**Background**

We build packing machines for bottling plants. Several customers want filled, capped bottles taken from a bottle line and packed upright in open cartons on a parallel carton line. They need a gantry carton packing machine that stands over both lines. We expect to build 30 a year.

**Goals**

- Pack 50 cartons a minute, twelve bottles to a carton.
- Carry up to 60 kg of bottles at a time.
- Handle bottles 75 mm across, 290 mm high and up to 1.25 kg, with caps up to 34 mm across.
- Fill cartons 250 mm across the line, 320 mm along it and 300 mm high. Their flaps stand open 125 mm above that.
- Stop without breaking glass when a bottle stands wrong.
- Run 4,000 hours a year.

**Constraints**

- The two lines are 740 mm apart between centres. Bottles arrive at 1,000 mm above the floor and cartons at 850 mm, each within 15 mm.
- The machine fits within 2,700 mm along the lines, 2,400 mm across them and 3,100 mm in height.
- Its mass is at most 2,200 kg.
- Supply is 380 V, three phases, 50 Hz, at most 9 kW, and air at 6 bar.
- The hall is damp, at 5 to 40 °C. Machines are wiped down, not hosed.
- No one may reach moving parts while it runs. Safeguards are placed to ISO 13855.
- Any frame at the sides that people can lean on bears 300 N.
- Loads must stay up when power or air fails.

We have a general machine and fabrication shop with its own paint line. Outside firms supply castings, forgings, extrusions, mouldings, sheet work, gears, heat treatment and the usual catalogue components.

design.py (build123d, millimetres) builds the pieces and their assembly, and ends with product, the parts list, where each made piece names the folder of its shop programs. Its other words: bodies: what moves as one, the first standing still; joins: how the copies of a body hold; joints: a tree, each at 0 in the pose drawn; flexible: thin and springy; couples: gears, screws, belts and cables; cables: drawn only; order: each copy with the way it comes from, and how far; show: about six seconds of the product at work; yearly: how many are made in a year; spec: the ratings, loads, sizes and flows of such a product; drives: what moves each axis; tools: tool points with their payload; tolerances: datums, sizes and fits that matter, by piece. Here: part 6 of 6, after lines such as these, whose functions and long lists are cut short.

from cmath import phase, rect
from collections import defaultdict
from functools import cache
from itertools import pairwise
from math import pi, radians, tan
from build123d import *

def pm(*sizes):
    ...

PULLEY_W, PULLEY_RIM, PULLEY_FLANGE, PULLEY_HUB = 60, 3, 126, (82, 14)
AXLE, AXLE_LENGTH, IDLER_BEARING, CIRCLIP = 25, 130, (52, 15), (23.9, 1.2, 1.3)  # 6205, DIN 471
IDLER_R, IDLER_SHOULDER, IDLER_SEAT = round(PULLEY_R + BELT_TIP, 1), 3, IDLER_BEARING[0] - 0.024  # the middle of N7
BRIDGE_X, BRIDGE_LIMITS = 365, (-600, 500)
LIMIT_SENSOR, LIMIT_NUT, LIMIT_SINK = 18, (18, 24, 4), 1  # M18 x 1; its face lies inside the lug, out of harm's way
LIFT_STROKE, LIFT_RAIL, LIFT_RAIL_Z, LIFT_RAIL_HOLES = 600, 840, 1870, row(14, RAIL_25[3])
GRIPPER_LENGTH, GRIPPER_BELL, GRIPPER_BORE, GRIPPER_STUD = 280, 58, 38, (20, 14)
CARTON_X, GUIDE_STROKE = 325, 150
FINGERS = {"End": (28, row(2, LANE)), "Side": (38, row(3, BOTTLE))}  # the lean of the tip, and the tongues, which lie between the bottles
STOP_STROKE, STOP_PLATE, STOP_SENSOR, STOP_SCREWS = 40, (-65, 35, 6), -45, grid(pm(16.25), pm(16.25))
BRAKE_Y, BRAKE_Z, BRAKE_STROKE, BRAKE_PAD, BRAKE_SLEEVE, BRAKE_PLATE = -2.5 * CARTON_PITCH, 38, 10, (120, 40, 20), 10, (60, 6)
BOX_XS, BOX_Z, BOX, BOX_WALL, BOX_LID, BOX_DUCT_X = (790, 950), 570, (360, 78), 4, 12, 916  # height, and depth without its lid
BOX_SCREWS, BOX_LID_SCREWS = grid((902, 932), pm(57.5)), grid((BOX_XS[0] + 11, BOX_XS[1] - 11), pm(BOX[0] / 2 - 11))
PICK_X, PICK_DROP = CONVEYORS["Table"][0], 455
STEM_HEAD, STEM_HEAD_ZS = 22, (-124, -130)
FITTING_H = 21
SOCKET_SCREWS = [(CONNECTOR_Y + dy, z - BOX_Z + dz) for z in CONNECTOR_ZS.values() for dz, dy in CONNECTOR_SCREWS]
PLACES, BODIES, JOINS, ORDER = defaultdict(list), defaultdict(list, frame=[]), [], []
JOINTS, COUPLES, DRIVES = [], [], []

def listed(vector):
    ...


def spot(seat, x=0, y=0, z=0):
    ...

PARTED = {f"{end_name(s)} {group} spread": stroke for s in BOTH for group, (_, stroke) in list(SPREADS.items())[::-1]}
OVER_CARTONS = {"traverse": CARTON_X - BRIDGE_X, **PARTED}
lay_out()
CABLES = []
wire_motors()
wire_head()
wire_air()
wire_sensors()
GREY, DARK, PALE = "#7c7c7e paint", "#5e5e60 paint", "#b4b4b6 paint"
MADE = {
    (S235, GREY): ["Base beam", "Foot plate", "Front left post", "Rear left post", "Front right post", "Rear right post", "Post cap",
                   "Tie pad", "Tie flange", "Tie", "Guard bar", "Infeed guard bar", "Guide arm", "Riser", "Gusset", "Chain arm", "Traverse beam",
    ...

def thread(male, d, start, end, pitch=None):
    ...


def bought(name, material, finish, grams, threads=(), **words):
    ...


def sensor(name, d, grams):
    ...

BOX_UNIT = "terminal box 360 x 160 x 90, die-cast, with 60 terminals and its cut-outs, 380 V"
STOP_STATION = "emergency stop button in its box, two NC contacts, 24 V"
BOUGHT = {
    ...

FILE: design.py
    "Limit sensor": sensor("laser distance sensor M18, 24 V 1 W, 20 to 300 mm, two switching outputs, 2 ms", LIMIT_SENSOR, 55),
    "Limit sensor nut": bought("sensor nut M18 x 1, 24 across flats", "brass", "nickel", 8, [thread(False, LIMIT_SENSOR, (0, 0, 0), (0, 0, LIMIT_NUT[2]), 1)]),
    "Light curtain emitter": bought("safety light curtain emitter 24 V 4 W, 1200 high, resolution 14", "aluminium", DARK, 1150),
    "Light curtain receiver": bought("safety light curtain receiver 24 V 4 W, 1200 high, resolution 14, 12 ms, two outputs", "aluminium", DARK, 1150),
    "Status lamp": bought("LED status lamp 24 V 3 W, 300 x 56", "PC", "#9c9c9e plastic", 140),
    "Terminal box": bought(BOX_UNIT, "aluminium", GREY, 2300, [thread(False, 5, (x, BOX[1], z), (x, BOX[1] - 14, z)) for x, z in BOX_LID_SCREWS]
                           + [thread(False, 4, (BOX_XS[0], y, z), (BOX_XS[0] + BOX_WALL, y, z)) for y, z in SOCKET_SCREWS]),
    "Terminal box lid": bought(BOX_UNIT, "aluminium", GREY, 800),
    "Power socket": bought("supply socket for motors and brakes, heavy-duty connector, 380 V, 4 poles of 40 A, 16 of 16 A and earth, keyed", "aluminium", GREY, 170),
    "Feedback socket": bought("supply socket for feedback and bus, heavy-duty connector, 42 poles, 24 V 4 A, keyed", "aluminium", GREY, 170),
    "Signal socket": bought("supply socket for signals, heavy-duty connector, 42 poles, 24 V 4 A, keyed", "aluminium", GREY, 170),
    "Earth lug": bought("crimp ring terminal M6, bare, 4-6 mm2, for the earth wire", "copper, tinned", "tin", 1.9),
    "Emergency stop box": bought(STOP_STATION, "ABS", "yellow plastic", 120),
    "Emergency stop button": bought(STOP_STATION, "PA6", "red plastic", 30),
    "Chain end bracket": bought("end bracket for energy chain 36", "PA6-GF30", "black plastic", 45),
    "Chain side bracket": bought("side-mounted end bracket for energy chain 36", "PA6-GF30", "black plastic", 55),
    "Box bushing": bought("cable bushing (grommet) for a 50 mm hole, bore 44", "PA6", "black plastic", 8),
    "Lead bushing": bought("cable bushing (grommet) for a 20 mm hole, bore 16", "PA6", "black plastic", 1.5),
    "Base plug": bought("tube plug 150 x 150, wall 8", "LDPE", "grey plastic", 100),
    "Cable bushing": bought("cable bushing (grommet) for a 40 mm hole, bore 34", "PA6", "black plastic", 5),
    "Hole plug": bought("hole plug 30 mm, flat head 35, panel 8", "PA6", "black plastic", 3),
    "Guide arm plug": bought("tube plug 80 x 40, wall 6", "LDPE", "grey plastic", 16),
    "Chain arm plug": bought("tube plug 80 x 60, wall 5", "LDPE", "grey plastic", 24),
    "Bridge tie plug": bought("tube plug 100 x 40, wall 4", "LDPE", "grey plastic", 20),
    "Column plug": bought("tube plug 140 x 60, wall 4", "LDPE", "dark grey plastic", 40),
    "Top rail plug": bought("tube plug 80 x 30, wall 4", "LDPE", "grey plastic", 14),
    "Guide tube plug": bought("tube plug 40 x 40, wall 2", "LDPE", "grey plastic", 10),
}
STANDARDS = {"Screw": "ISO4762", "Button screw": "ISO7380", "Hex screw": "ISO4017", "Set screw": "ISO4026", "Nut": "ISO4032", "Thin nut": "ISO4035",
             "Lock nut": "ISO10511", "Clinch nut": "CLINCH"}
FASTENERS = {name: {"bought": f"{STANDARDS[kind]} {size}"}
             for name in PLACES for kind, _, size in [name.partition(",")[0].rpartition(" ")] if kind in STANDARDS}

product = {
    "name": "Gantry carton packer",
    "yearly": 30,
    "pieces": {
        **{name: {"folder": name.lower().replace(" ", "_"), "material": material, "finish": finish}
           for (material, finish), names in MADE.items() for name in names},
        **{f"{kind} finger": {"folder": f"{kind.lower()}_finger", "material": "stainless spring steel 301", "finish": "stainless steel", "flexible": True}
           for kind in FINGERS},
        **BOUGHT,
        **FASTENERS,
    },
    "bodies": dict(BODIES),
    "joins": JOINS,
    "joints": JOINTS,
    "couples": COUPLES,
    "drives": DRIVES,
    "tools": [{"on": "Gripper bell-31", "at": listed(spot(PLACES["Gripper bell"][30], z=-GRIPPER_LENGTH)), "payload_kg": 60}],
    # Electrics. The drives, inverters, PLC and safety relay stand in a cabinet of their own, which takes 380 V, 9 kW through a
    # lockable 25 A switch. It holds a breaker for each drive, a fuse for each 24 V branch and the braking resistors.
    # Three sockets on the terminal box take its cables. Every field cable ends on a terminal in that box, where 24 V and 0 V are commoned.
    #   Power socket, 380 V, 40 A a pole for the lift and 16 A for the rest:
    #     traverse servo, 6.5 A (set to 13 peak), and its brake, 24 V 1 A: servo drive 1, cable of 12 through the post and the right tie
    #     lift servo, 6.5 A (19.5 peak for 0.3 s), and its brake, 24 V 1 A: servo drive 2, cable of 12 through the traverse chain
    #     two conveyor motors, 1.1 A each: inverters 1 and 2, cables of 9 through the base. Each cable has its earth core.
    #     earth, 6 mm2: one wire to a lug on the rear right post, one through the traverse chain to a lug on the rear carriage.
    #   Feedback socket: two encoders, 5 V 0.2 A from their drives, cables of 8 beside the power cables;
    #     two valve terminals, 24 V 0.5 A each with the bus, cables of 8, that of the head through both chains.
    #     The spread cylinders' switches and the three jam sensors go to the inputs of the head's terminal, cables of 4.
    #     A broken jam beam stops the lift within 35 mm, of the 46 that the bell has left.
    #   Signal socket, 24 V 4 A from the cabinet's supply on 2 of its 42 poles, cables of 4 to 6: four limit sensors (8) to the drives' inputs;
    #     three lane and three queue sensors (6), four carton sensors (4), the pressure switch (1) and the switches of the guide's, the stop's and
    #     the brake's cylinders (8) to PLC inputs; two status lamps (2) to PLC outputs; both light curtains (4), the three stop buttons
    #     in series (4) and the dump valve with its feedback (3) to the safety relay.
    #     The head picks only when both sensors of each lane have stayed covered for 0.5 s, and lowers only onto four cartons.
    #   The stop buttons and light curtains act in two channels on the safety relay, which has the drives stop, then takes the torque off all
    #     four motors, drops both brakes, cuts the valves and dumps the air. Check valves keep the guide where it is and the grippers shut,
    #     and the sensors stay powered. The drives' safe speed and position monitoring allows full speed only between table and cartons, braking
    #     into both, and 100 mm/s beyond: the bridge then stands before a hand that has broken a curtain at 2 m/s can reach it.
    #     The open ends under the panes are to be closed by the tunnels of the line's own conveyors.
    "cables": CABLES,
    "order": ORDER,
    "show": [
        {"move": {"traverse": PICK_X - BRIDGE_X, "table drive shaft": 360, "carton drive shaft": 360, "exit stop": STOP_STROKE}, "seconds": 1},
        {"move": {"lift": -PICK_DROP, "carton brake": BRAKE_STROKE, "carton guide": -GUIDE_STROKE}, "seconds": 0.7},
        {"move": {"lift": 0}, "seconds": 0.7},
        {"move": {**OVER_CARTONS, "table drive shaft": 720}, "seconds": 1},
        {"move": {"lift": -LIFT_STROKE}, "seconds": 0.9},
        {"move": {"lift": 0, "carton guide": 0}, "seconds": 0.9},
        {"move": {"traverse": 0, "exit stop": 0, "carton drive shaft": 720, **dict.fromkeys(PARTED, 0)}, "seconds": 0.8},
        {"move": {"carton brake": 0}, "seconds": 0.2},
    ],
    "tolerances": {
        "Idler": {"general": "ISO 2768-mK", "datums": [[PULLEY_HUB[0] / 2, 0, PULLEY_W / 2], [IDLER_SEAT / 2, 0, (PULLEY_W - IDLER_BEARING[1]) / 2]],
                  "features": [{"at": [IDLER_SEAT / 2, 0, z], "size": [-0.015, 0.015], "position": 0.04, "ra": 1.6}
                               for z in pm((PULLEY_W - IDLER_BEARING[1]) / 2)]},
        "together": [["Post cap", "Housing base"], ["Head end", "Lift slide"]],
    },
    "spec": {
        "grams": 2010000,
        "volts": 380,
        "watts": 9000,
        "flows": [{"of": "air", "bar": 4, "bore": 4, "in": listed(spot(PLACES["Push-in fitting"][0], z=FITTING_H - 5)),
                   "out": listed(spot(PLACES["Gripper stem"][0], z=STEM_HEAD_ZS[0]))}],
    },
}
